We keep getting asked for a small single-phase kWh meter that landlords and workshop owners can put on one circuit, in the same row as the breakers. An electrician has to press it onto the rail by hand, wire it, and later take it off with ordinary slotted screwdrivers (3 and 5.5 mm blades) without moving the neighbours. It's 230 V, 50 Hz, 5 A basic, 32 A maximum, connected directly, class 1 to IEC 62053-21, with 1000 light pulses a kWh for the tester. Neutral sits left of live. It takes copper wire from 1.5 to 10 mm², up to 6.7 mm over the insulation, and a 10 mm² wire must hold a 90 N pull.

The rail is the EN 60715 35 mm one; allow for 34.7 to 35.3. It gets two module places, 36.5 mm at most, and 95 mm of height including whatever releases it. The box's cover sheet has a 46 mm high slot and its back is 45 mm in front of the rail's face; the door shuts at 70 mm. Cupboards are dark, so the reading must light up, five digits at least 6 mm tall. Make it double insulated and IP20, good for 4 kV AC and a 6 kV impulse, and for 0.96 kA over half a cycle. The electronics may draw 2 W and 10 VA. People will tug at the front (say 50 N) and lean on the release (100 N).

Terminals need closing off after wiring, and I want to see if someone has opened the case. Nobody will repair these; they get swapped. We plan 200,000 a year, and it has to leave the factory at about €7, so please watch the expensive metal and the handwork.

# The design

## What 32 A and a 36 mm slot ask for

Sizes are x across, y up from the rail's middle and z forward from the back of the case.

- Full load is 230 V × 32 A = 7.36 kW, so the lamp gives 7360 / 3600 = 2.04 pulses a second.
- The fault carries 960² × 0.01 s = 9200 A²s.
- A 10 mm² wire needs a clamp that opens well past 4 mm and still shuts on 1.5 mm².
- The rail front lies at z = 5, so the cover sheet's back is at z = 50 and the door at z = 75.
- A 50 N tug on the nose puts about 25 N on each rail lip.

## Choices that set the layout

| Question | Taken | Alternative | Why it loses |
|---|---|---|---|
| Where wires enter | two at the top, two at the bottom | all four at one end | four clamps 10.2 wide need 40.8 mm; the case has 36 |
| Current sensing | shunt in the live bar | current transformer | needs a wound core round the conductor, and DC in the load can saturate it |
| Clamp | folded steel cage drawn up by a screw | drilled brass block | 10 × 10 × 12 with a 5 mm bore is about 8.5 g of brass, four times; the screw also bites the strands |
| Latch force | steel coil spring | leaves moulded on the latch | see below |
| Electronics | two stacked boards | one board | it cannot be close behind the display and also near the bars, 34 mm further back |

The shunt puts the whole circuit at mains potential. That calls for a double-insulated case with no touchable metal, here with 6.9 mm of creepage through the seam and 8 to the front, but no isolating part has to be bought.

## Straight copper, end to end

Each pole is a flat bar from top clamp to bottom clamp, 9 × 2 mm, with tongues 5.6 × 2. The tongue is the tightest section: 32 / 11.2 = 2.9 A/mm². The poles stand 21 mm apart, which leaves 12 mm between bars and 10.8 mm between cages, with moulded walls between.

The middle 14 mm of the live bar is manganin: 0.43 µΩm × 14 mm / 18 mm² = 0.33 mΩ. It drops 11 mV and loses 0.34 W at 32 A. The fault warms it by less than 4 K.

## A clamp whose force stays in metal

The M4 screw stands on the tongue and draws the cage forward, squeezing the wire from behind. At 1.2 N m and a friction of 0.15 the force is 1200 N mm / 0.57 mm = 2.1 kN. It runs through screw, cage, wire and tongue, so no plastic can creep under it.

The cage's floor, taken as a built-in beam 9.5 × 2 over 8.2 mm, sees 2100 × 8.2 / 8 / 6.3 = 340 MPa. Soft sheet would yield, so the cage is case-hardened. Its roof is doubled to give 4 mm of thread, and a tab in an eye locks the ring. The gap runs from 6.5 to 0.3 mm. A guard under the cage shuts the entry behind it, so a wire cannot slip in below the clamp.

## Holding a rail that varies by 0.6 mm

Two fixed hooks reach 1.6 mm behind the upper lip. Below, a sliding catch has a 45° slot end that bears on the lip's back edge and draws the case against the rail. On a 1 mm lip the overlap is 1.3 to 1.5 mm, depending on the slider's play, at any rail width in the range, because the catch follows the edge. A tug can shift the case up to 0.4 mm there; then a flat 1.1 mm deep carries it.

An acetal leaf 14 × 4.7 mm giving 5 N at 3 mm would be 1.1 thick and stand at 1.5 × 1.1 × 3 / 14² = 2.5 % strain for years. It would take a set. The spring (0.5 wire, 3.4 outside, 15 coils) has about 1.7 N/mm: 10 N on the rail and 13 N at release.

## Stacking inside the nose

The bars lie at z = 19 to 21 and the power board at 28.5. The controller board's face is at 55.2 and the display ends at 61.2. The 23.5 mm between the boards is for the dropper capacitor and varistor, which aren't in the model yet. Pin headers carry the controller board, so the meter runs and is calibrated before its cover goes on.

The nose is 44.5 high at the front and 44.9 at the shoulders, because of draft. The shoulders at z = 42 stay under the cover sheet.

## Pieces and how 200,000 a year are made

| Piece | Material | Process |
|---|---|---|
| Base, also the terminal block | PBT-GF30 V0 | injection moulding; slides for entries, hooks and latch guide |
| Cover | PC-ABS V0 | injection moulding; slides for the snap loops' eyes |
| Window | PC V0 | polished mould, ultrasonic weld |
| Rail latch; sealing plugs (4) | acetal; LDPE | injection moulding |
| Light guide | acrylic | polished mould |
| Cages, guards (4 each) | steel DC01 | stamped, folded, spot welded, hardened, zinc plated |
| Screws (4) | 23MnB4 | cold headed, thread rolled, hardened, plated |
| Neutral link, shunt ends | copper ETP | blanked, tinned |
| Shunt element | manganin | lane of a welded copper-manganin-copper strip, blanked in one with the ends |
| Latch spring | spring steel | coiled |
| Boards | FR4 | etched, placed, soldered |
| Rating plate, label, two display films | polyester film | die cut |

Most walls of the base, cover and latch get 0.5° of draft. The bars are flat, so a single die parts them from strip.

Bought: the display glass with 14 pins, the 3 mm pulse lamp, headers and sockets, lead wire and the boards' components.

## Assembly, with calibration before closing

1. Put the spring in the latch, lay the latch in the rail recess and slide it down until its pawls snap out under the case.
2. Fit cages and screws to the bars, solder the leads on, and seat the live bar, then the neutral.
3. Solder the leads to the power board above the base and lower it onto its ribs.
4. Plug in the controller board with its display, and calibrate.
5. Snap on the cover, with plate and window already in it. Its fins keep the bars down.
6. Test, then stick the label across the seam at the top end and press in the plugs.

## Check against the brief

| Target | Verdict |
|---|---|
| 36.5 wide | met: 36 |
| 95 high with release | met: 84, and 87 with the latch pulled down |
| Door at 70 from the rail's face | met: front at 60 |
| Cover sheet at 45, slot 46 | met: shoulder plugs at 37.1, nose 44.9 at most |
| Rail 34.7 to 35.3 | met: recess 35.5, catch overlap 1.3 or more |
| On by hand, off by screwdriver | met by size: the widest rail needs 2.3 of 3 mm travel; the latch's eye is 5.8 wide for the 5.5 blade, the plugs' notches 3.4 for the 3; the meter tilts out forward, so neighbours stay |
| Neutral left of live | met: x = -10.5, live at 10.5 |
| Wire 1.5 to 10 mm², 6.7 over insulation | sizes fit: gap 0.3 to 6.5, entry 6.8 at its narrowest; the thickest core, 4.1, reaches z = 19.05 in mid-entry and the tongue starts at 19, so the tongue's tip needs a chamfer beneath; inserting it is to be tested |
| 90 N wire pull, 50 N tug, 100 N on release | to be tested |
| 32 A, class 1, 1000 pulses a kWh | to be tested for heating and error; each meter is calibrated |
| 2 W, 10 VA | to be tested; 230 V × 35 mA = 8 VA, about 0.4 W estimated |
| 4 kV, 6 kV, double insulation, 0.96 kA | to be tested |
| IP20 | to be tested; entries are 7 mm square |
| Five lit digits, 6 mm | height met: 7.4; evenness of light to be tested. Register missed: 9999.9 kWh fills in 1359 h at full load, and IEC 62052-11 wants 1500, so the decimal point must go |
| Terminals closed | met: four plugs |
| Opening shows | place met: on a flank the next breaker would hide the label, so it lies across the seam at the top end, in sight once the cover sheet is off. It is 12 high and ends at z = 24, 3.5 clear of the wire entries. The cover's snap loop takes up 11.4 of the base's edge there; at 30 long the label still sticks to 9.3 of base on each side. Tearing of the label to be tested, also with the bottom end prised up first; plugs leave no proof |
| €7 | not costed; served by the shunt, folded cages, flat bars, and a base that is also the terminal block; the leads' eight soldered ends are handwork to be costed |

Trade-offs I accept, and points still open:

- The plugs only snap in, so they can be prised out and refitted without trace. Open: the buyer must say if that should show too.
- Fine-stranded thin wire needs a ferrule.
- Terminals 21 mm apart do not suit a comb busbar.
- The open meter is live all over on the calibration bench, so that bench needs guarding.
- The lamps, not modelled yet, sit close below the visible display, so bright spots are a risk; the light guide's dots must be laid out to even them.
- At 2 N m on a screw the force may reach 3.5 kN, against an estimated 4.5 kN for the cage. At a friction of 0.10 it is 4.8 kN, so the cage must get stronger.

design.py (build123d, millimetres) builds the pieces and their assembly, and ends with product, the parts list, where each made piece names the folder of its shop programs. Its other words: bodies: what moves as one, the first standing still; joins: how the copies of a body hold; joints: a tree, each at 0 in the pose drawn; after: joints that move first; holds_by: the pair that keeps a setting, or hand, or load; loose: taken away before the rest moves; stops: copies that meet at the end of a range; couples: gears, screws, belts and cables; springs: their two ends; order: each copy with the way it comes from, and how far; show: about six seconds of the product at work; stands: false if it is held, hung or bolted down; mounted: what a wall, door or bench holds; along: threaded on before the wire is fixed; yearly: how many are made in a year; spec: the ratings, loads, sizes and flows of such a product; tools: tool points with their payload; harnesses: wires and cables with their ends, holds and runs, cut to length.

FILE: design.py
"""Single-phase DIN rail energy meter, two modules, 230 V, 5(32) A."""
from math import radians, tan

from build123d import *


# Sizes are in the case's frame: x across, y up from the rail's middle, z forward from the back.
SIDES = (-1, 1)
DRAFT = 0.5
SLOPE = tan(radians(DRAFT))
PLAY, FIT = 0.2, 0.15  # a side, where pieces slide and where they are only located
RIB, LEAD_IN = 1.0, 0.3

# Case
WIDTH, HEIGHT, DEPTH = 36, 79, 65
SEAM, SHOULDER = 30, 42
NOSE_H = 44.5  # DIN 43880, for a 46 mm cover window
CORNER_R, EDGE_R, BACK_R, COVE_R = 1.0, 0.8, 0.5, 0.4
COVER_WALL, BASE_WALL = 1.5, 2
SKIRT, END_SKIRT, LIP_H = 0.9, 1.15, 5  # the lapped seam gives 6.9 of creepage
RIM = SEAM + LIP_H
SNAP_W, SNAP_L, SNAP_Z = 11, 13, 21  # loops of the cover, top and bottom
BARB_W, BARB_H, BARB_L = 4.5, 0.9, 2.5

# Foot for rail EN 60715 TH 35
RECESS_W, RECESS_D, RECESS_LEAD = 35.5, 5, 3  # the rail is 35 over its lips
RAIL_SLOT, RAIL_GRIP = 1.2, 1.6  # room for the rail's lip, and reach behind it
HOOK_X, HOOK_W, HOOK_T = 10, 10, 2.2
FLOOR = RECESS_D + BASE_WALL

# Rail latch
LATCH_T, LATCH_W, LATCH_TRAVEL, LATCH_OUT = 4.7, 9, 3, 5
LATCH_END = -HEIGHT / 2 - LATCH_OUT
CATCH_W, CATCH_L, CATCH_REACH, CATCH_FLAT, LAND = 12, 8, 2.5, 1.1, 0.5
CATCH_Y = CATCH_REACH - RECESS_W / 2
GUIDE_Y = CATCH_Y - CATCH_L - LATCH_TRAVEL
FLANGE_W, FLANGE_T, GUIDE_WALL = 17, 2.6, 3
UNDERSIDE = (SEAM - RECESS_D) * SLOPE - HEIGHT / 2
PAWL_W, PAWL_BARB, PAWL_LEAD = 2.6, 1.1, 3
PAWL_L = CATCH_Y - CATCH_L - UNDERSIDE
RAKE = tan(radians(20))  # draws the loaded pawls into their notches
EYE_W, EYE_L, EYE_BAR = 5.8, 2.5, 3  # for a 5.5 mm blade
# A steel spring presses the catch on the rail with 10 N, where leaves of acetal would take a set
SPRING_D, SPRING_WIRE, SPRING_COILS, SPRING_FREE, SPRING_L, SPRING_Y = 3.4, 0.5, 15, 19.5, 14, -20
SPRING_Z = RECESS_D - (SPRING_D + PLAY) / 2
POST_W, POST_L, CHANNEL_L = 1.6, 3, 17.5

# Terminals for 1.5 to 10 mm2, IEC 60999-1
POLE_X, POLE_Y = 10.5, 32
POLES = [(sx * POLE_X, sy * POLE_Y) for sy in (1, -1) for sx in SIDES]
BAR_Z, BAR_T, BAR_W, BAR_R, BAR_PLAY = 19, 2, 9, 1, 0.35  # 1.8 A a mm2
TONGUE_W, TONGUE_PAST = 5.6, 4  # 2.9 A a mm2
SHUNT_L = 14  # 0.33 milliohm of manganin
SOLDER_HOLE, SENSE_Y, SUPPLY_Y = 1.6, 11, 19
CAGE_T, CAGE_R, CAGE_W, CAGE_L, CAGE_LAP, CAGE_SLIT = 2, 1, 10.2, 9.5, 0.5, 0.25
LOCK_W, LOCK_L, LOCK_FLARE = 3, 1.75, 33  # a tab closes the cage's ring, for 2 N m at the screw
GUARD_T, GUARD_R, GUARD_W, GUARD_L, GUARD_H = 0.8, 0.4, 8, 6, 3.2  # shuts the entry behind the risen cage
CAGE_IN = 0.75  # from the screw's axis, out of a finger's reach
CAGE_Y = POLE_Y - CAGE_IN
CAGES = [(sx * POLE_X, sy * CAGE_Y) for sy in (1, -1) for sx in SIDES]
CLAMP_GAP, WIRE_GAP, SHUT_GAP, CAGE_ROOM = 6.5, 3.5, 0.3, 9
CAGE_Z = BAR_Z - CLAMP_GAP - CAGE_T
CAGE_H = CAGE_ROOM + 3 * CAGE_T + CAGE_LAP
POCKET_W, POCKET_L = CAGE_W + 0.8, CAGE_L + 0.9  # at the rim
PARTITION_Y = CAGE_Y - POCKET_L / 2 - RIB / 2
ROOM_H = 2 * PARTITION_Y - RIB
ENTRY_W, ENTRY_H, ENTRY_Z, ENTRY_TAPER = 7, 7, 17, 1.5  # sleeves a clamped wire's insulation, to 6.7 across
SCREW_D, SCREW_PITCH, SCREW_L, SCREW_HEAD_D, SCREW_HEAD_H = 4, 0.7, 12.5, 8, 3
CROWN_R, SLOT_W, SLOT_H = 1.2, 1.1, 1.4  # for blade ISO 2380 1 x 5.5
# Undone too far, the screw runs off its thread before it can jack the cover off; its point stays in the cage.
POINT_D, POINT_L = 3, 2.5
WELL_D, WELL_BOSS, WELL_Z = 6.4, 8.8, 39  # passes a 6 mm screwdriver

# Sealing plugs
PLUG_D, PLUG_T, PLUG_SUNK, PLUG_TIP, PLUG_TIP_R = 7.7, 0.9, 0.8, 4.7, 0.4
STEM_L, STEM_BORE = 3.6, 4.2
BEAD, BEAD_RAMP = 0.15, 0.4  # a ring that snaps out behind the well
PRY_W, PRY_L, PRY_D = 3.4, 6, 1.5  # lets a 3 mm blade under the tab

# Front
WINDOW_W, WINDOW_H, WINDOW_T, BOND = 32, 39.5, 1.5, 0.1
PLATE_Z, PLATE_W, PLATE_H, PLATE_T = 63, 30, 37.4, 0.2  # leaves the window a land of 0.8 all round
PANEL_T = 1.2  # covers the glass's rim and its live pins: 8 of creepage to the front
PANEL_Z = PLATE_Z - PANEL_T
VIEW_W, VIEW_H, VIEW_Y = 27, 17.6, 6.8
LAMP_AT, LAMP_HOLE = (-2.3, -12.7), 3.6
LABEL_L, LABEL_W, FILM = 30, 12, 0.1  # reaches past the cover's loop onto the base, and stays clear of the wire entries

# Display
DIGIT_W, DIGIT_H, DIGIT_STEP, DIGIT_X, DIGIT_Y, STROKE = 3.6, 7.4, 5.4, 4.9, 3.6, 0.8
LCD_W, LCD_H, LCD_T, LCD_Y = 30.5, 24, 2.8, 5.5
STACK_GAP = 0.5  # the cover shuts over the highest stack of boards
LCD_Z = PANEL_Z - STACK_GAP - BOND - LCD_T
LCD_PLATE, LCD_LEDGE, LCD_PINS, LCD_PITCH, LCD_PIN_Y, LCD_LEG, LCD_HOLE = 1.3, 2.5, 14, 2, -7.8, 6, 0.9
LIGHT_W, LIGHT_H, LIGHT_T = 30, 20.5, 3  # light guide
INLET_Y, INLET_R, INLETS, INLET_PITCH = -5.2, 1.5, 3, 9  # hollows in its edge fan out the light of the lamps
PEGS, PEG_D, EAR_W = [(s * 13, 18.3) for s in SIDES], 1.5, 3

# Boards
BOARD_T, BOARD_R = 1.6, 1
POWER_W, POWER_H = 31.5, 49.5
CONTROL_W, CONTROL_H = 31.8, 40.8
CONTROL_FACE = LCD_Z - LIGHT_T - 2 * FILM
CONTROL_Z = CONTROL_FACE - BOARD_T
REST_X, REST_W, REST_L, KEEPER_L, SEAT_X, SEAT_L = 4.4, 1.5, 3.5, 2.2, 9.8, 2.2
HEADER_Y, HEADER_PINS, PIN_PITCH, PIN, PIN_HOLE, PIN_TAIL, PIN_MATE = 18.5, 6, 2.54, 0.64, 1.0, 3, 6
HEADERS = [(0, s * HEADER_Y) for s in SIDES]  # they carry the controller board, so the meter is calibrated with its cover off
SOCKET_W, SOCKET_H, SOCKET_SLOT, SOCKET_DEEP = 2.5, 8.5, 0.9, 6.5
STACK_H = 15
POWER_Z = CONTROL_Z - STACK_H - SOCKET_H - BOARD_T
NEUTRAL_PAD, LIVE_PAD, SENSE_PAD = (-7.7, -4.9), (12.5, -11.6), (13, -18.5)
LAMP_D, LAMP_H, LAMP_RIM, LAMP_RIM_H, LAMP_LEAD, LAMP_STANDOFF = 3, 5.2, 3.8, 1, 0.5, 2

UP = (Align.CENTER, Align.CENTER, Align.MIN)
DOWN = (Align.CENTER, Align.CENTER, Align.MAX)


def drafted(w, h, z0, z1, places=((0, 0),), r=0, mode=Mode.ADD, end_r=0):
    """Pads or pockets of w x h at z0 that narrow by the draft toward z1."""
    with BuildPart() as pad:
        with BuildSketch():
            Rectangle(w, h)
        extrude(amount=abs(z1 - z0), taper=DRAFT)
        if r:
            fillet(pad.edges().group_by(Axis.Z)[1], r)
        if end_r:
            fillet(pad.edges().group_by(Axis.Z)[-1], end_r)
    with Locations(*[Location((x, y, z0), (0 if z1 > z0 else 180, 0, 0)) for x, y in places]):
        add(pad.part, mode=mode)


def corners(x, y):
    return [(sx * x, sy * y) for sx in SIDES for sy in SIDES]


def wire_entries(side):
    """Two funnels through the top or bottom wall."""
    with BuildPart() as entries:
        with BuildSketch(), GridLocations(2 * POLE_X, 0, 2, 1):
            RectangleRounded(ENTRY_W, ENTRY_H, CORNER_R)
        extrude(amount=HEIGHT / 2 - CAGE_Y - CAGE_L / 2, taper=ENTRY_TAPER)
    return Location((0, side * HEIGHT / 2, ENTRY_Z), (90 * side, 0, 0)) * entries.part


def flange_slot():
    """The wide part of the latch's T-slot, drafted toward the underside."""
    with BuildPart() as slot:
        for y in (RECESS_W / 2, -LATCH_END):
            play = 2 * (PLAY + (y - RECESS_W / 2) * SLOPE)
            with BuildSketch(Plane.XZ.offset(y)), Locations((0, RECESS_D - PLAY - FLANGE_T / 2)):
                Rectangle(FLANGE_W + play, FLANGE_T + play)
        loft()
    return slot.part


def make_base():
    back_w, back_h = WIDTH - 2 * SEAM * SLOPE, HEIGHT - 2 * SEAM * SLOPE
    hollow_w, hollow_end = back_w - 2 * BASE_WALL, back_h / 2 - BASE_WALL
    edge, notch = RECESS_W / 2, PAWL_BARB + 2 * PLAY
    with BuildPart() as base:
        drafted(WIDTH, HEIGHT, SEAM, 0, r=EDGE_R, end_r=BACK_R)
        drafted(WIDTH - 2 * (SKIRT + FIT), HEIGHT - 2 * (END_SKIRT + FIT), SEAM, RIM, r=COVE_R)
        # rail recess, with a lead-in at its lower edge
        with BuildSketch(Plane.YZ):
            Polygon((edge + RECESS_D * SLOPE, 0), (edge, RECESS_D), (-edge, RECESS_D), (-edge, RECESS_LEAD), (-edge - RECESS_LEAD, 0), align=None)
        extrude(amount=WIDTH, both=True, mode=Mode.SUBTRACT)
        # both feet are cored from the back
        with BuildSketch() as hollows:
            Rectangle(hollow_w, 2 * hollow_end)
            for w, y0, y1 in ((WIDTH, -edge - BASE_WALL, edge + BASE_WALL), (FLANGE_W + 2 * (PLAY + GUIDE_WALL), -hollow_end, 0)):
                with Locations((0, (y0 + y1) / 2)):
                    Rectangle(w, y1 - y0, mode=Mode.SUBTRACT)
            fillet(hollows.vertices(), COVE_R)
        extrude(amount=RECESS_D, taper=DRAFT, mode=Mode.SUBTRACT)
        # fixed hooks
        with BuildSketch(*[Plane.YZ.offset(s * HOOK_X) for s in SIDES]):
            with Locations((edge, RECESS_D - RAIL_SLOT)):
                Polygon((RIB, 0), (-RAIL_GRIP, 0), (-RAIL_GRIP, -RIB), (0, -HOOK_T), (RIB, -HOOK_T), align=None)
        extrude(amount=HOOK_W / 2, both=True)
        # T-slot for the latch, room for its catch, a post for its spring and notches for its pawls
        add(flange_slot(), mode=Mode.SUBTRACT)
        drafted(LATCH_W + 3 * PLAY, HEIGHT / 2, 0, RECESS_D, [(0, GUIDE_Y)], mode=Mode.SUBTRACT)
        drafted(CATCH_W + 3 * PLAY, -GUIDE_Y, 0, RECESS_D, [(0, GUIDE_Y / 2)], mode=Mode.SUBTRACT)
        drafted(POST_W, POST_L, RECESS_D + PLAY, RECESS_D - SPRING_D, [(0, SPRING_Y - SPRING_L - POST_L / 2)])
        with BuildSketch(Plane.XY.offset(RECESS_D + 2 * PLAY)):
            with Locations((FLANGE_W / 2, UNDERSIDE)):
                Polygon((0, 0), (0, -LAND), (notch, -LAND), (notch, notch * RAKE), align=None)
            mirror(about=Plane.YZ)
        extrude(amount=FLANGE_T + 6 * PLAY, dir=(0, 0, -1), mode=Mode.SUBTRACT)
        # room for the bars and the power board; pockets for the cages, with lead-ins, and an air space between the poles
        drafted(WIDTH - 2 * BASE_WALL, ROOM_H, RIM, FLOOR, r=CORNER_R, mode=Mode.SUBTRACT, end_r=BACK_R)
        drafted(POCKET_W, POCKET_L, RIM, FLOOR, CAGES, BACK_R, Mode.SUBTRACT, COVE_R)
        drafted(2 * (POLE_X - RIB) - POCKET_W, POCKET_L, RIM, FLOOR, [(0, s * CAGE_Y) for s in SIDES], EDGE_R, Mode.SUBTRACT, BACK_R)
        with BuildSketch(Plane.XY.offset(RIM)), Locations(*CAGES):
            RectangleRounded(POCKET_W + 2 * LEAD_IN, POCKET_L + 2 * LEAD_IN, CORNER_R)
        extrude(amount=-2 * RIB, taper=10, mode=Mode.SUBTRACT)
        drafted(TONGUE_W + 4 * PLAY, 3 * RIB, RIM, BAR_Z, corners(POLE_X, PARTITION_Y), mode=Mode.SUBTRACT)
        # a wall between the live and the neutral leads, ribs that stop the open cages, and ribs under the power board
        drafted(RIB + 2 * FIT, 2 * PARTITION_Y, FLOOR, POWER_Z - PIN_TAIL)
        drafted(RIB, REST_L, FLOOR, CAGE_Z, corners(POLE_X, PARTITION_Y + REST_L / 2))
        drafted(REST_W, REST_L, FLOOR, POWER_Z, corners(REST_X, PARTITION_Y - REST_L / 2))
        # wire entries; between them a recess and a barb for the cover's loop
        add([wire_entries(s) for s in SIDES], mode=Mode.SUBTRACT)
        with Locations(*[(0, s * HEIGHT / 2, SEAM) for s in SIDES]):
            Box(SNAP_W + 2 * PLAY, 2 * (END_SKIRT + FIT), SNAP_L + 2 * PLAY, align=DOWN, mode=Mode.SUBTRACT)
        with BuildSketch(Plane.YZ):
            with Locations((HEIGHT / 2 - END_SKIRT - FIT, SNAP_Z)):
                Polygon((0, 0), (BARB_H, 0), (BARB_H, LAND), (0, BARB_L), align=None)
            mirror(about=Plane.YZ)
        extrude(amount=BARB_W / 2, both=True)
    return base.part


def plug_outline(grow=0):
    """A disc with a pointed tab to prise it out by."""
    with BuildSketch() as outline:
        Circle(PLUG_D / 2 + grow)
        with Locations((0, -PLUG_TIP / 2)):
            RegularPolygon(PLUG_TIP / 2 + 1.5 * grow, 4)
        fillet(outline.vertices().sort_by(Axis.Y)[0], PLUG_TIP_R + grow)
    return outline.sketch


def make_cover():
    roof = SHOULDER - COVER_WALL
    inner_w, nose_inner = WIDTH - 2 * COVER_WALL, NOSE_H - 2 * COVER_WALL
    with BuildPart() as cover:
        # stepped side profile, drafted flanks, rounded edges
        with BuildSketch(Plane.YZ) as profile:
            with Locations((0, SEAM)):
                Trapezoid(HEIGHT, SHOULDER - SEAM, 90 - DRAFT, align=(Align.CENTER, Align.MIN))
                Trapezoid(NOSE_H + 2 * (DEPTH - SEAM) * SLOPE, DEPTH - SEAM, 90 - DRAFT, align=(Align.CENTER, Align.MIN))
            _, steps, front = profile.vertices().group_by(Axis.Y)
            bottom, *coves, top = steps.sort_by(Axis.X)
            fillet([bottom, top, *front], CORNER_R)
            fillet([profile.vertices().sort_by_distance(cove)[0] for cove in coves], COVE_R)
        extrude(amount=WIDTH, both=True)
        drafted(WIDTH, 2 * HEIGHT, SEAM, DEPTH + 1, mode=Mode.INTERSECT)
        flanks = cover.faces().sort_by(Axis.X)
        fillet([e for f in (flanks[0], flanks[-1]) for e in f.edges() if e.center().Z > SEAM + 1], EDGE_R)
        # hollow, with a rebate for the base's lip
        drafted(inner_w, HEIGHT - 2 * COVER_WALL, SEAM, roof, r=EDGE_R, mode=Mode.SUBTRACT, end_r=COVE_R)
        drafted(inner_w, nose_inner + 2 * (DEPTH - SEAM) * SLOPE, SEAM, PANEL_Z, r=EDGE_R, mode=Mode.SUBTRACT, end_r=COVE_R)
        drafted(WIDTH - 2 * SKIRT, HEIGHT - 2 * END_SKIRT, SEAM, RIM + PLAY, r=COVE_R, mode=Mode.SUBTRACT)
        # seats for window and rating plate; openings for display and lamp
        with Locations((0, 0, DEPTH)):
            Box(WINDOW_W, WINDOW_H, DEPTH - PLATE_Z - PLATE_T, align=DOWN, mode=Mode.SUBTRACT)
            Box(PLATE_W + 2 * BOND, PLATE_H + 2 * BOND, DEPTH - PLATE_Z, align=DOWN, mode=Mode.SUBTRACT)
        with BuildSketch(Plane.XY.offset(PANEL_Z)):
            with Locations((0, VIEW_Y)):
                Rectangle(VIEW_W + 4 * PLAY, VIEW_H + 2 * PLAY)
            with Locations(LAMP_AT):
                Circle(LAMP_HOLE / 2 + PLAY)
        extrude(amount=PANEL_T, mode=Mode.SUBTRACT)
        # a lead-in for the controller board, and seats that keep it plugged in
        with BuildSketch(Plane.XY.offset(roof)):
            Rectangle(inner_w - 2 * PLAY, nose_inner + 2 * COVER_WALL)
        extrude(amount=COVER_WALL, taper=45, mode=Mode.SUBTRACT)
        drafted(RIB, SEAT_L, PANEL_Z, CONTROL_FACE + STACK_GAP, corners(SEAT_X, CONTROL_H / 2))
        # screw wells, whose ends keep the screws captive, with seats and prising notches for the plugs
        notches = [(x, y - PRY_L / 2) for x, y in POLES]
        drafted(PRY_W + 2 * RIB, PRY_L + 2 * RIB, roof, SHOULDER - PRY_D - RIB, notches)
        with Locations(*[(x, y, WELL_Z) for x, y in POLES]):
            Cone(WELL_BOSS / 2, (WELL_BOSS + PLAY) / 2, roof - WELL_Z, align=UP)
        with Locations(*[(x, y, SHOULDER) for x, y in POLES]):
            Hole(WELL_D / 2)
        with BuildSketch(Plane.XY.offset(SHOULDER)):
            with Locations(*POLES):
                add(plug_outline(BOND))
        extrude(amount=-PLUG_SUNK, mode=Mode.SUBTRACT)
        drafted(PRY_W, PRY_L, SHOULDER, SHOULDER - PRY_D, notches, COVE_R, Mode.SUBTRACT)
        # fins keep the bars down in their slots, and their ribs the power board
        drafted(TONGUE_W, RIB + 2 * FIT, roof, BAR_Z + BAR_T + PLAY, corners(POLE_X, PARTITION_Y))
        drafted(RIB + FIT, KEEPER_L, roof, POWER_Z + BOARD_T + PLAY, corners(POLE_X, PARTITION_Y - KEEPER_L / 2))
        # loops that snap over the base's barbs
        loops = [(0, s * (HEIGHT - END_SKIRT) / 2) for s in SIDES]
        drafted(SNAP_W, END_SKIRT, SEAM, SEAM - SNAP_L, loops)
        with Locations(*[(x, y, SNAP_Z - PLAY) for x, y in loops]):
            Box(BARB_W + 2 * PLAY, 2 * END_SKIRT, BARB_L + 2 * PLAY, align=UP, mode=Mode.SUBTRACT)
    return cover.part


def make_latch():
    """z = 0 is the face toward the base's floor."""
    top, slot = (Align.CENTER, Align.MAX), RAIL_SLOT - PLAY
    with BuildPart() as latch:
        # catch and slider
        with BuildSketch() as outline:
            with Locations((0, CATCH_Y)):
                Rectangle(CATCH_W, CATCH_L, align=top)
                RectangleRounded(LATCH_W, CATCH_Y - LATCH_END, LATCH_W / 3, align=top)
            fillet([outline.vertices().sort_by_distance((s * LATCH_W / 2, CATCH_Y - CATCH_L))[0] for s in SIDES], COVE_R)
        extrude(amount=LATCH_T, taper=DRAFT)
        # flanges end in two pawls, which snap out under the base
        with BuildSketch():
            with Locations((0, CATCH_Y - CATCH_REACH)):
                Rectangle(FLANGE_W, CATCH_L - CATCH_REACH, align=top)
            with Locations((FLANGE_W / 2, UNDERSIDE)):
                Polygon((0, PAWL_L), (-PAWL_W, PAWL_L), (-PAWL_W, -PAWL_LEAD), (0, -PAWL_LEAD),
                        (PAWL_BARB, -LAND), (PAWL_BARB, PAWL_BARB * RAKE), (0, 0), align=None)
            mirror(about=Plane.YZ)
        extrude(amount=FLANGE_T, dir=(0, 0, 1))
        # slot whose slanted end bears on the rail's lip and draws the meter tight; the ramp that the lip pushes aside
        with BuildSketch(Plane.YZ):
            with Locations((CATCH_Y, 0)):
                Polygon((0, 0), (0, slot), (-CATCH_FLAT, slot), (-CATCH_FLAT - slot, 0), align=None)
                Polygon((0, RAIL_SLOT + LAND), (0, LATCH_T), (-CATCH_REACH, LATCH_T), align=None)
        extrude(amount=CATCH_W, both=True, mode=Mode.SUBTRACT)
        # channel for the spring, a narrow way in for the base's post, and the screwdriver eye
        drafted(SPRING_D + 2 * PLAY, CHANNEL_L, 0, SPRING_D, [(0, SPRING_Y - CHANNEL_L / 2)], COVE_R, Mode.SUBTRACT)
        drafted(POST_W + 2 * PLAY, CHANNEL_L, 0, SPRING_D, [(0, LATCH_END)], mode=Mode.SUBTRACT)
        drafted(EYE_W, EYE_L, 0, LATCH_T, [(0, LATCH_END + EYE_BAR + EYE_L / 2)], BACK_R, Mode.SUBTRACT)
    return latch.part


def make_latch_spring():
    with BuildPart() as spring:
        Cylinder(SPRING_D / 2, SPRING_L, align=UP)
        Hole(SPRING_D / 2 - SPRING_WIRE)
    return spring.part


def make_plug():
    stem, ring, neck = WELL_D / 2 - BEAD, WELL_D / 2 + BEAD, WELL_Z + PLUG_SUNK - SHOULDER
    with BuildPart() as plug:
        with BuildSketch(Plane.XZ):
            Polygon((stem, 0), (STEM_BORE / 2, 0), (STEM_BORE / 2 + STEM_L * SLOPE, -STEM_L), (stem, -STEM_L),
                    (ring, neck - BEAD_RAMP), (stem, neck + BEAD_RAMP), align=None)
        revolve()
        extrude(plug_outline(), PLUG_T)
        fillet(plug.edges().group_by(Axis.Z)[-1], PLAY)
    return plug.part


def make_window():
    # As welded: the energy director round its back has melted into the cover's land
    with BuildPart() as window:
        Box(WINDOW_W - 2 * BOND, WINDOW_H - 2 * BOND, WINDOW_T, align=UP)
        fillet(window.edges().filter_by(Axis.Z), PLAY)
    return window.part


def make_rating_plate():
    with BuildPart() as plate:
        with BuildSketch():
            Rectangle(PLATE_W, PLATE_H)
            with Locations((0, VIEW_Y)):
                Rectangle(VIEW_W, VIEW_H, mode=Mode.SUBTRACT)
            with Locations(LAMP_AT):
                Circle(LAMP_HOLE / 2, mode=Mode.SUBTRACT)
        extrude(amount=PLATE_T)
    return plate.part


def make_label():
    with BuildPart() as label:
        with BuildSketch():
            Ellipse(LABEL_L / 2, LABEL_W / 2)
        extrude(amount=FILM)
    return label.part


def cage_path():
    """Corners of the strip's middle line: inner roof, side, floor, side, outer roof."""
    x, floor, roof = (CAGE_W - CAGE_T) / 2, CAGE_T / 2, CAGE_H - CAGE_T / 2
    inner = roof - CAGE_T - CAGE_LAP
    return [(-x + CAGE_T / 2 + CAGE_SLIT, inner), (x, inner), (x, floor), (-x, floor), (-x, roof), (x, roof)]


def make_cage():
    with BuildPart() as cage:
        with BuildLine(Plane.XZ):
            FilletPolyline(*cage_path(), radius=CAGE_R + CAGE_T / 2)
        x, z = cage_path()[0]
        with BuildSketch(Plane.YZ.offset(x)):
            with Locations((0, z)):
                Rectangle(CAGE_L, CAGE_T)
        sweep()
        # the inner roof's tab lies in an eye of the long side, which reaches into the bend
        with BuildSketch(Plane.XZ), Locations((CAGE_T + CAGE_R - CAGE_W / 2, CAGE_H - CAGE_T - CAGE_R)):
            out, sill = -2 * CAGE_T, CAGE_R - CAGE_LAP - CAGE_T - PLAY
            Polygon((0, 0), (out, -out * tan(radians(LOCK_FLARE))), (out, sill), (0, sill), align=None)
        extrude(amount=LOCK_W / 2 + FIT, both=True, mode=Mode.SUBTRACT)
        with Locations((x, 0, z)):
            Box(2 * LOCK_L, LOCK_W, CAGE_T)
            Box(LOCK_L, CAGE_L, CAGE_T, align=(Align.MIN, Align.CENTER, Align.CENTER))
        with Locations((0, CAGE_IN, CAGE_H)):
            Hole(SCREW_D / 2, CAGE_H / 2)  # M4 through both roofs
    return cage.part


def make_guard():
    """z = 0 is the face that is welded under the cage's floor."""
    start, corner = (CAGE_L / 2 - GUARD_L, -GUARD_T / 2), ((CAGE_L - GUARD_T) / 2, -GUARD_T / 2)
    with BuildPart() as guard:
        with BuildLine(Plane.YZ):
            FilletPolyline(start, corner, (corner[0], -GUARD_H), radius=GUARD_R + GUARD_T / 2)
        with BuildSketch(Plane.XZ.offset(-start[0])), Locations((0, start[1])):
            Rectangle(GUARD_W, GUARD_T)
        sweep()
    return guard.part


def half_bar(start):
    """A bar from y = start to the tip of its tongue, with solder holes for the leads."""
    shoulder, tip = ROOM_H / 2 - BAR_PLAY, POLE_Y + TONGUE_PAST
    with BuildSketch() as bar:
        with Locations((0, start)):
            Rectangle(BAR_W, shoulder - start, align=(Align.CENTER, Align.MIN))
            Rectangle(TONGUE_W, tip - start, align=(Align.CENTER, Align.MIN))
        fillet(bar.vertices().group_by(Axis.Y)[-1], BAR_R)
        fillet([v for v in bar.vertices() if abs(v.Y - shoulder) < BOND], COVE_R)
        with Locations((0, SENSE_Y), (0, SUPPLY_Y)):
            Circle(SOLDER_HOLE / 2, mode=Mode.SUBTRACT)
    return bar.sketch


def make_neutral_link():
    with BuildPart() as link:
        extrude(half_bar(0), BAR_T / 2, both=True)
        mirror(about=Plane.XZ)
    return link.part


def make_shunt_end():
    with BuildPart() as end:
        extrude(half_bar(SHUNT_L / 2), BAR_T / 2, both=True)
    return end.part


def make_shunt_element():
    # The middle lane of a beam-welded strip, from which the shunt is cut in one piece
    with BuildPart() as element:
        Box(BAR_W, SHUNT_L, BAR_T)
    return element.part


def make_power_board():
    with BuildPart() as board:
        with BuildSketch():
            RectangleRounded(POWER_W, POWER_H, BOARD_R)
            with Locations(*HEADERS), GridLocations(PIN_PITCH, 0, HEADER_PINS, 1):
                Circle(PIN_HOLE / 2, mode=Mode.SUBTRACT)
        extrude(amount=BOARD_T)
    return board.part


def make_controller_board():
    with BuildPart() as board:
        with BuildSketch():
            RectangleRounded(CONTROL_W, CONTROL_H, BOARD_R)
        extrude(amount=BOARD_T)
        with Locations(*HEADERS), GridLocations(PIN_PITCH, 0, HEADER_PINS, 1):
            Hole(PIN_HOLE / 2)
        with Locations((0, LCD_PIN_Y)), GridLocations(LCD_PITCH, 0, LCD_PINS, 1):
            Hole(LCD_HOLE / 2)
        with Locations(LAMP_AT), GridLocations(PIN_PITCH, 0, 2, 1):
            Hole(LCD_HOLE / 2)
        with Locations(*PEGS):
            Hole(PEG_D / 2)
    return board.part


def make_light_guide():
    # Its back has etched dots that throw the light forward
    with BuildPart() as guide:
        with BuildSketch():
            with Locations((0, INLET_Y)):
                RectangleRounded(LIGHT_W, VIEW_Y + LIGHT_H / 2 - INLET_Y, COVE_R, align=(Align.CENTER, Align.MIN))
                with GridLocations(INLET_PITCH, 0, INLETS, 1):
                    Circle(INLET_R, mode=Mode.SUBTRACT)
            with Locations(*[(x, y - EAR_W / 2) for x, y in PEGS]):
                RectangleRounded(EAR_W, 2 * EAR_W, COVE_R)
        extrude(amount=LIGHT_T)
        with Locations(*PEGS):
            Cylinder(PEG_D / 2 - FIT, BOARD_T, align=DOWN)
    return guide.part


def make_film():
    with BuildPart() as film:
        with BuildSketch():
            RectangleRounded(LIGHT_W, LIGHT_H, CORNER_R)
        extrude(amount=FILM)
    return film.part


def make_terminal_screw():
    with BuildPart() as screw:
        Cylinder(SCREW_HEAD_D / 2, SCREW_HEAD_H, align=UP)
        fillet(screw.edges().sort_by(Axis.Z)[-1], CROWN_R)
        Cylinder(SCREW_D / 2, SCREW_L - POINT_L, align=DOWN)
        chamfer(screw.edges().sort_by(Axis.Z)[0], (SCREW_D - POINT_D) / 2)
        Cylinder(POINT_D / 2, SCREW_L, align=DOWN)
        with Locations((0, 0, SCREW_HEAD_H)):
            Box(2 * SCREW_HEAD_D, SLOT_W, SLOT_H, align=DOWN, mode=Mode.SUBTRACT)
    return screw.part


# Bought parts
def make_lcd_glass():
    with BuildPart() as glass:
        Box(LCD_W, LCD_H, LCD_PLATE, align=UP)
        with Locations((0, LCD_LEDGE / 2)):
            Box(LCD_W, LCD_H - LCD_LEDGE, LCD_T, align=UP)
    return glass.part


def make_lcd_pins():
    edge, leg, strip, jaw = -LCD_H / 2, LCD_PIN_Y - LCD_Y, 0.3, 1.2
    with BuildPart() as pins:
        with BuildSketch(*[Plane.YZ.offset((i - (LCD_PINS - 1) / 2) * LCD_PITCH) for i in range(LCD_PINS)]):
            with Locations((leg - strip / 2, LCD_PLATE + strip)):
                Rectangle(edge + jaw - leg, LCD_PLATE + 2 * strip, align=(Align.MIN, Align.MAX))
                Rectangle(strip, LCD_PLATE + strip + LCD_LEG, align=(Align.MIN, Align.MAX))
            with Locations((edge, 0)):
                Rectangle(jaw, LCD_PLATE, align=Align.MIN, mode=Mode.SUBTRACT)
        extrude(amount=strip, both=True)
    return pins.part


def make_lcd_segments():
    x, y = (DIGIT_W - STROKE) / 2, (DIGIT_H - STROKE) / 2
    zero, three = ([-y, y], corners(x, y / 2)), ([-y, 0, y], [(x, s * y / 2) for s in SIDES])
    with BuildPart() as segments:
        with BuildSketch(Plane((DIGIT_X, DIGIT_Y - LCD_Y, LCD_T))):
            for place, (bars, posts) in enumerate((zero, three)):
                with Locations((place * DIGIT_STEP, 0)):
                    with Locations(*[(0, bar) for bar in bars]):
                        SlotOverall(2 * x - STROKE / 2, STROKE)
                    with Locations(*posts):
                        SlotOverall(y - STROKE / 2, STROKE, rotation=90)
            with Locations((DIGIT_STEP / 2, -y)):
                Circle(0.6 * STROKE)
        extrude(amount=FILM / 2)
    return segments.part


def make_lamp():
    with BuildPart() as lamp:
        Cylinder(LAMP_D / 2, LAMP_H, align=UP)
        fillet(lamp.edges().sort_by(Axis.Z)[-1], (LAMP_D - PLAY) / 2)
        Cylinder(LAMP_RIM / 2, LAMP_RIM_H, align=UP)
        with GridLocations(PIN_PITCH, 0, 2, 1):
            Box(LAMP_LEAD, LAMP_LEAD, LAMP_STANDOFF + PIN_TAIL, align=DOWN)
    return lamp.part


def make_header():
    with BuildPart() as header:
        with Locations((0, 0, 0), (0, 0, PIN_PITCH - STACK_H)):
            Box(HEADER_PINS * PIN_PITCH, PIN_PITCH, PIN_PITCH, align=DOWN)
        with Locations((0, 0, PIN_TAIL)), GridLocations(PIN_PITCH, 0, HEADER_PINS, 1):
            Box(PIN, PIN, PIN_TAIL + STACK_H + PIN_MATE, align=DOWN)
    return header.part


def make_socket_strip():
    with BuildPart() as strip:
        Box(SOCKET_W, HEADER_PINS * PIN_PITCH, SOCKET_H, align=UP)
        for side, depth, taper in ((SOCKET_SLOT, SOCKET_DEEP, 0), (1.5 * SOCKET_SLOT, 0.3 * SOCKET_SLOT, 45)):
            with BuildSketch(Plane.XY.offset(SOCKET_H)), GridLocations(0, PIN_PITCH, 1, HEADER_PINS):
                Rectangle(side, side)
            extrude(amount=-depth, taper=taper, mode=Mode.SUBTRACT)
    return strip.part


def make_socket_contacts():
    # The tails of six separate contacts, whose springs grip the header's pins inside the strip
    with BuildPart() as contacts, GridLocations(0, PIN_PITCH, 1, HEADER_PINS):
        Box(0.25, 0.6, PIN_TAIL, align=DOWN)
    return contacts.part


CASE = Location((0, 0, -LATCH_END), (90, 0, 0))
FRONT, BACK, ABOVE, BELOW = [0, -1, 0], [0, 1, 0], [0, 0, 1], [0, 0, -1]


def at(x, y, z):
    """A point of the case's frame in the product's."""
    return [x, -z, y - LATCH_END]


if __name__ == "__main__":
    cage, plug, shunt_end, film = make_cage(), make_plug(), make_shunt_end(), make_film()
    screw, guard = make_terminal_screw(), make_guard()
    header, socket, contacts = make_header(), make_socket_strip(), make_socket_contacts()
    live, lcd = CASE * Pos(POLE_X, 0, BAR_Z + BAR_T / 2), CASE * Pos(0, LCD_Y, LCD_Z)
    clamps = [CASE * Location((x, y, BAR_Z - WIRE_GAP - CAGE_T), (0, 0, 0 if y > 0 else 180)) for x, y in CAGES]
    sockets = [CASE * Location((x, y, POWER_Z + BOARD_T), (0, 0, 90)) for x, y in HEADERS]
    assembly = Compound(children=[
        CASE * make_base(),  # Base-1
        CASE * make_cover(),  # Cover-1
        CASE * Location((0, 0, RECESS_D - PLAY), (0, 180, 0)) * make_latch(),  # Rail latch-1
        CASE * Location((0, SPRING_Y, SPRING_Z), (90, 0, 0)) * make_latch_spring(),  # Latch spring-1
        CASE * Pos(0, 0, PLATE_Z + PLATE_T) * make_window(),  # Window-1
        CASE * Pos(0, 0, PLATE_Z) * make_rating_plate(),  # Rating plate-1
        CASE * Location((0, HEIGHT / 2, SEAM), (-90, 0, 0)) * make_label(),  # Seal label-1
        *[CASE * Pos(x, y, SHOULDER - PLUG_SUNK) * plug for x, y in POLES],  # Sealing plug
        *[place * cage for place in clamps],  # Terminal cage
        *[place * guard for place in clamps],  # Wire guard
        *[CASE * Pos(x, y, BAR_Z + BAR_T + SCREW_L) * screw for x, y in POLES],  # Terminal screw
        CASE * Pos(-POLE_X, 0, BAR_Z + BAR_T / 2) * make_neutral_link(),  # Neutral link-1
        live * shunt_end,  # Shunt end-1
        live * Rot(0, 0, 180) * shunt_end,  # Shunt end-2
        live * make_shunt_element(),  # Shunt element-1
        CASE * Pos(0, 0, POWER_Z) * make_power_board(),  # Power board-1
        *[place * socket for place in sockets],  # Pin socket
        *[place * contacts for place in sockets],  # Socket contacts
        *[CASE * Pos(x, y, CONTROL_Z) * header for x, y in HEADERS],  # Pin header
        CASE * Pos(0, 0, CONTROL_Z) * make_controller_board(),  # Controller board-1
        CASE * Pos(0, VIEW_Y, CONTROL_FACE) * film,  # Reflector film-1
        CASE * Pos(0, 0, CONTROL_FACE + FILM) * make_light_guide(),  # Light guide-1
        CASE * Pos(0, VIEW_Y, LCD_Z - FILM) * film,  # Diffuser film-1
        lcd * make_lcd_glass(),  # LCD glass-1
        lcd * make_lcd_pins(),  # LCD pins-1
        lcd * make_lcd_segments(),  # LCD segments-1
        CASE * Pos(*LAMP_AT, CONTROL_FACE + LAMP_STANDOFF) * make_lamp(),  # Pulse LED-1
    ])

LCD = f"segment LCD glass 5 digits, {LCD_PINS} pins at {LCD_PITCH}, {LCD_W} x {LCD_H}"
SOCKET = "pin header, female 1x6, 2.54 mm pitch, 8.5 mm high"
TERMINALS = list(zip((1, 2, 3, 4), POLES, ("Neutral link-1", "Shunt end-1", "Neutral link-1", "Shunt end-2")))
OPEN, SHUT, LEAD = WIRE_GAP - CLAMP_GAP, WIRE_GAP - SHUT_GAP, SCREW_PITCH / 360


def clamp_steps(top, bottom):
    return [{"put": [f"@clamp {top}"], "from": ABOVE, "travel": 15}, {"put": [f"@clamp {bottom}"], "from": BELOW, "travel": 15},
            {"put": [f"Terminal screw-{top}", f"Terminal screw-{bottom}"], "from": FRONT, "travel": 15}]


def on_bar(copy, side, y):
    """A lead hooked into a solder hole, lying along the bar toward its middle."""
    return {"on": copy, "by": "solder", "at": at(side * POLE_X, y, BAR_Z + BAR_T), "out": [0, -1, -2 if y > 0 else 2]}


def pad(ref):
    return {"board": "Power board-1", "ref": ref, "by": "solder", "out": BACK}


product = {
    "name": "Single-phase DIN rail energy meter",
    "yearly": 200000,
    "pieces": {
        "Base": {"folder": "base", "material": "PBT-GF30 V0", "finish": "#ececee plastic"},
        "Cover": {"folder": "cover", "material": "PC-ABS V0", "finish": "#ececee plastic"},
        "Rail latch": {"folder": "rail_latch", "material": "acetal (POM)", "finish": "white plastic"},
        "Latch spring": {"folder": "latch_spring", "material": "spring steel", "finish": "steel"},
        "Window": {"folder": "window", "material": "PC V0", "finish": "clear"},
        "Rating plate": {"folder": "rating_plate", "material": "polyester film", "finish": "#e2e2e2 plastic"},
        "Seal label": {"folder": "seal_label", "material": "polyester film", "finish": "#dcf0fa plastic"},
        "Sealing plug": {"folder": "sealing_plug", "material": "LDPE", "finish": "#3f74c4 plastic"},
        "Terminal cage": {"folder": "terminal_cage", "material": "steel DC01", "finish": "zinc steel",
                          "threads": [{"male": False, "d": SCREW_D, "pitch": SCREW_PITCH, "from": [0, CAGE_IN, CAGE_H], "to": [0, CAGE_IN, CAGE_T + CAGE_ROOM]}]},
        "Wire guard": {"folder": "wire_guard", "material": "steel DC01", "finish": "zinc steel"},
        "Terminal screw": {"folder": "terminal_screw", "material": "bolt steel 23MnB4", "finish": "zinc steel",
                           "threads": [{"male": True, "d": SCREW_D, "pitch": SCREW_PITCH, "from": [0, 0, -1.5 * SCREW_PITCH], "to": [0, 0, POINT_L - SCREW_L]}]},
        "Neutral link": {"folder": "neutral_link", "material": "copper ETP", "finish": "tin"},
        "Shunt end": {"folder": "shunt_end", "material": "copper ETP", "finish": "tin"},
        "Shunt element": {"folder": "shunt_element", "material": "manganin copper alloy", "finish": "copper"},
        "Power board": {"folder": "power_board", "material": "FR4", "finish": "green"},
        "Controller board": {"folder": "controller_board", "material": "FR4", "finish": "green"},
        "Light guide": {"folder": "light_guide", "material": "acrylic", "finish": "clear"},
        "Reflector film": {"folder": "film", "material": "polyester film", "finish": "white plastic"},
        "Diffuser film": {"folder": "film", "material": "polyester film", "finish": "frosted clear"},
        "LCD glass": {"bought": LCD, "material": "glass", "finish": "#3450f0 plastic", "grams": 4.8},
        "LCD pins": {"bought": LCD, "material": "tinned bronze", "finish": "tin", "grams": 0.4},
        "LCD segments": {"bought": LCD, "material": "polariser film", "finish": "black", "grams": 0.01},
        "Pulse LED": {"bought": "red LED 3 mm, clear lens, 2 V 2 mA", "material": "epoxy", "finish": "grey plastic", "grams": 0.1},
        "Pin header": {"bought": f"stacking pin header 1x6, 2.54 mm pitch, {STACK_H} mm stack", "material": "brass, gold flash", "finish": "black plastic", "grams": 0.7},
        "Pin socket": {"bought": SOCKET, "material": "pbt, glass-filled", "finish": "black plastic", "grams": 0.23},
        "Socket contacts": {"bought": SOCKET, "material": "phosphor bronze, gold flash", "finish": "gold", "grams": 0.03},
    },
    "bodies": {
        "case": ["Base-1"], "latch": ["Rail latch-1"],
        **{f"{body} {n}": [f"{piece}-{n}" for piece in pieces] for n, _, _ in TERMINALS
           for body, *pieces in (("screw", "Terminal screw"), ("cage", "Terminal cage", "Wire guard"), ("plug", "Sealing plug"))},
    },
    "joins": [
        ["Cover-1", "Base-1", "snap"], ["Rating plate-1", "Cover-1", "glue"],
        ["Window-1", "Cover-1", "weld"],  # ultrasonic, all round
        ["Rail latch-1", "Base-1", "snap"],  # its pawls only keep it in the slot, where it slides
        ["Seal label-1", "Base-1", "glue"], ["Seal label-1", "Cover-1", "glue"],
        ["Shunt end-1", "Shunt element-1", "weld"], ["Shunt end-2", "Shunt element-1", "weld"],  # electron beam, along the strip
        *[[f"Wire guard-{n}", f"Terminal cage-{n}", "weld"] for n, _, _ in TERMINALS],  # spot weld
        # The display's layers are taped to each other along their edges only
        ["Reflector film-1", "Controller board-1", "glue"], ["Reflector film-1", "Light guide-1", "glue"],
        ["Diffuser film-1", "Light guide-1", "glue"], ["Diffuser film-1", "LCD glass-1", "glue"],
        ["LCD segments-1", "LCD glass-1", "glue"],
        *[[f"Socket contacts-{n}", "Power board-1", "solder"] for n in (1, 2)],
        *[[copy, "Controller board-1", "solder"] for copy in ("Pin header-1", "Pin header-2", "LCD pins-1", "Pulse LED-1")],
    ],
    "joints": [
        {"name": "latch", "type": "slide", "on": "case", "moves": "latch", "at": at(0, GUIDE_Y, RECESS_D - FLANGE_T / 2), "axis": BELOW, "range": [0, LATCH_TRAVEL]},
        *[joint for n, (x, y), _ in TERMINALS for joint in (
            # The plug is snapped in by its ring, and is prised right out
            {"name": f"plug {n}", "type": "slide", "on": "case", "moves": f"plug {n}", "at": at(x, y, SHOULDER), "axis": FRONT, "range": [0, 15],
             "loose": True, "holds_by": [f"Sealing plug-{n}", "Cover-1"]},
            # The screw runs in the cage's self-locking thread; slack, both can rise 2.5 to the well's end
            {"name": f"screw {n}", "type": "hinge", "on": "case", "moves": f"screw {n}", "at": at(x, y, SEAM), "axis": BACK, "range": [OPEN / LEAD, SHUT / LEAD]},
            {"name": f"cage {n}", "type": "slide", "on": "case", "moves": f"cage {n}", "at": at(x, y, BAR_Z), "axis": FRONT, "range": [OPEN, SHUT]})],
    ],
    "couples": [{"follows": f"cage {n}", "drive": f"screw {n}", "ratio": LEAD, "between": [f"Terminal cage-{n}", f"Terminal screw-{n}"]} for n, _, _ in TERMINALS],
    "stops": [
        *[{"joint": "latch", "at": end, "between": ["Rail latch-1", "Base-1"]} for end in (0, LATCH_TRAVEL)],
        *[{"joint": f"cage {n}", "at": end, "between": [f"Terminal cage-{n}", other]} for n, _, bar in TERMINALS for end, other in ((OPEN, "Base-1"), (SHUT, bar))],
    ],
    "springs": [{"copy": "Latch spring-1", "from": ["latch", at(0, SPRING_Y, SPRING_Z)], "to": ["case", at(0, SPRING_Y - SPRING_L, SPRING_Z)]}],
    # The bars are seated with their leads on; these are soldered to the power board while it is held above the base.
    "harnesses": [
        {"name": "Sense pair", "after": "Terminal screw-2",
         "ends": {"in": on_bar("Shunt end-1", 1, SENSE_Y), "out": on_bar("Shunt end-2", 1, -SENSE_Y), "board": pad("J3")},
         "holds": {"fork": {"at": at(7, 0, 22.5), "along": [-1, 0, 0]}},  # on the manganin: a small loop for stray fields
         "runs": [["in", 11, "fork"], ["out", 11, "fork"], {"via": ["fork", 65, at(3, 3, 14), at(4, -8, 10), at(3, -15, 20), "board"], "cover": "twisted"}],
         "wires": [["SENSE_N", "in.1", "board.2", "AWG26 blue", 0.001], ["SENSE_P", "out.1", "board.1", "AWG26 red", 0.001]]},
        {"name": "Live lead", "after": "Terminal screw-2", "ends": {"bar": on_bar("Shunt end-1", 1, SUPPLY_Y), "board": pad("J2")},
         "runs": [["bar", 68, at(3, 11, 20), at(5, 7, 11), at(9, 0, 10), at(3, -8, 18), "board"]], "wires": [["GND", "bar.1", "board.1", "AWG24 yellow", 0.035]]},
        {"name": "Neutral lead", "after": "Terminal screw-1", "ends": {"bar": on_bar("Neutral link-1", -1, SUPPLY_Y), "board": pad("J1")},
         "runs": [["bar", 62, at(-3, 12, 20), at(-5, 7, 10), at(-5, -4, 10), at(-3, -6, 19), "board"]], "wires": [["N", "bar.1", "board.1", "AWG24 black", 0.035]]},
    ],
    "order": [
        {"put": ["Base-1"]},
        {"group": "sprung latch", "steps": [{"put": ["Rail latch-1"]}, {"put": ["Latch spring-1"], "from": FRONT, "travel": 8}]},
        {"put": ["@sprung latch"], "path": [[0, 0, 26], [0, 10, 0]]},
        *[{"group": f"clamp {n}", "steps": [{"put": [f"Terminal cage-{n}"]}, {"put": [f"Wire guard-{n}"], "from": BACK, "travel": 5}]} for n, _, _ in TERMINALS],
        {"group": "live path", "steps": [{"put": ["Shunt element-1"]}, {"put": ["Shunt end-1"], "from": ABOVE, "travel": 10},
                                         {"put": ["Shunt end-2"], "from": BELOW, "travel": 10}, *clamp_steps(2, 4)]},
        {"put": ["@live path"], "from": FRONT, "travel": 30},
        {"group": "neutral path", "steps": [{"put": ["Neutral link-1"]}, *clamp_steps(1, 3)]},
        {"put": ["@neutral path"], "from": FRONT, "travel": 30},
        {"group": "supply", "steps": [{"put": ["Power board-1"]}, *[{"put": [f"Pin socket-{n}", f"Socket contacts-{n}"], "from": FRONT, "travel": 25} for n in (1, 2)]]},
        {"put": ["@supply"], "from": FRONT, "travel": 15},
        {"group": "backlight", "steps": [{"put": ["Light guide-1"]}, {"put": ["Reflector film-1"], "from": BACK, "travel": 5},
                                         {"put": ["Diffuser film-1"], "from": FRONT, "travel": 5}]},
        {"group": "display", "steps": [{"put": ["Controller board-1"]}, {"put": ["Pin header-1", "Pin header-2"], "from": BACK, "travel": 10},
                                       {"put": ["Pulse LED-1"], "from": FRONT, "travel": 10}, {"put": ["@backlight"], "from": FRONT, "travel": 10},
                                       {"put": ["LCD glass-1", "LCD pins-1", "LCD segments-1"], "from": FRONT, "travel": 15}]},
        {"put": ["@display"], "from": FRONT, "travel": 25},
        # The open meter now runs on the test bench, and its constant is written through the pads below the display.
        {"group": "front", "steps": [{"put": ["Cover-1"]}, {"put": ["Rating plate-1"], "from": FRONT, "travel": 10}, {"put": ["Window-1"], "from": FRONT, "travel": 10}]},
        {"put": ["@front"], "from": FRONT, "travel": 50},
        {"put": ["Seal label-1"], "from": ABOVE, "travel": 10},
        {"put": [f"Sealing plug-{n}" for n, _, _ in TERMINALS], "from": FRONT, "travel": 30},
    ],
    "show": [
        {"move": {"latch": LATCH_TRAVEL}, "seconds": 0.5}, {"move": {"latch": 0}, "seconds": 0.3},
        {"move": {f"plug {n}": 15 for n, _, _ in TERMINALS}, "seconds": 0.9},
        *[{"move": {f"screw {n}": turn for n, _, _ in TERMINALS}, "seconds": 1.1} for turn in (OPEN / LEAD, 0)],
        {"move": {f"plug {n}": 0 for n, _, _ in TERMINALS}, "seconds": 0.9},
        {"light": True, "seconds": 1.5},
    ],
    "stands": False,
    "mounted": ["Base-1"],  # on the rail, by its hooks and the latch
    "spec": {
        "mates": [["Base-1", "DIN foot"]],
        "swap": {"pull": FRONT, "grip": "Cover-1", "release": "latch", "live": False, "tools": True},  # it tilts out and lifts off its hooks
        # The fault current is borne for half a cycle, and broken upstream.
        "volts": 230, "amps": 32, "hz": 50, "ka": 0.96, "bil_kv": 6, "watts_lost": 0.9, "cooling": "AN", "ip": 20, "grams": 140,
        "size": [WIDTH, DEPTH, HEIGHT + LATCH_OUT],
        "work": [{"drive": f"screw {n}", "by": "hand", "out": f"cage {n}", "travel": SHUT - OPEN} for n, _, _ in TERMINALS],
        # Torque and wire pull to IEC 60999-1; a screwdriver in the latch's eye; a pull on the nose
        "loads": [*[{"joint": f"screw {n}", "newton_metres": 1.2} for n, _, _ in TERMINALS], {"joint": "latch", "newtons": 100},
                  *[{"on": bar, "newtons": 90, "way": ABOVE, "at": at(x, y, BAR_Z)} for _, (x, y), bar in TERMINALS[:2]],
                  {"on": "Cover-1", "newtons": 50, "way": FRONT, "at": at(0, 0, DEPTH)}],
    },
}
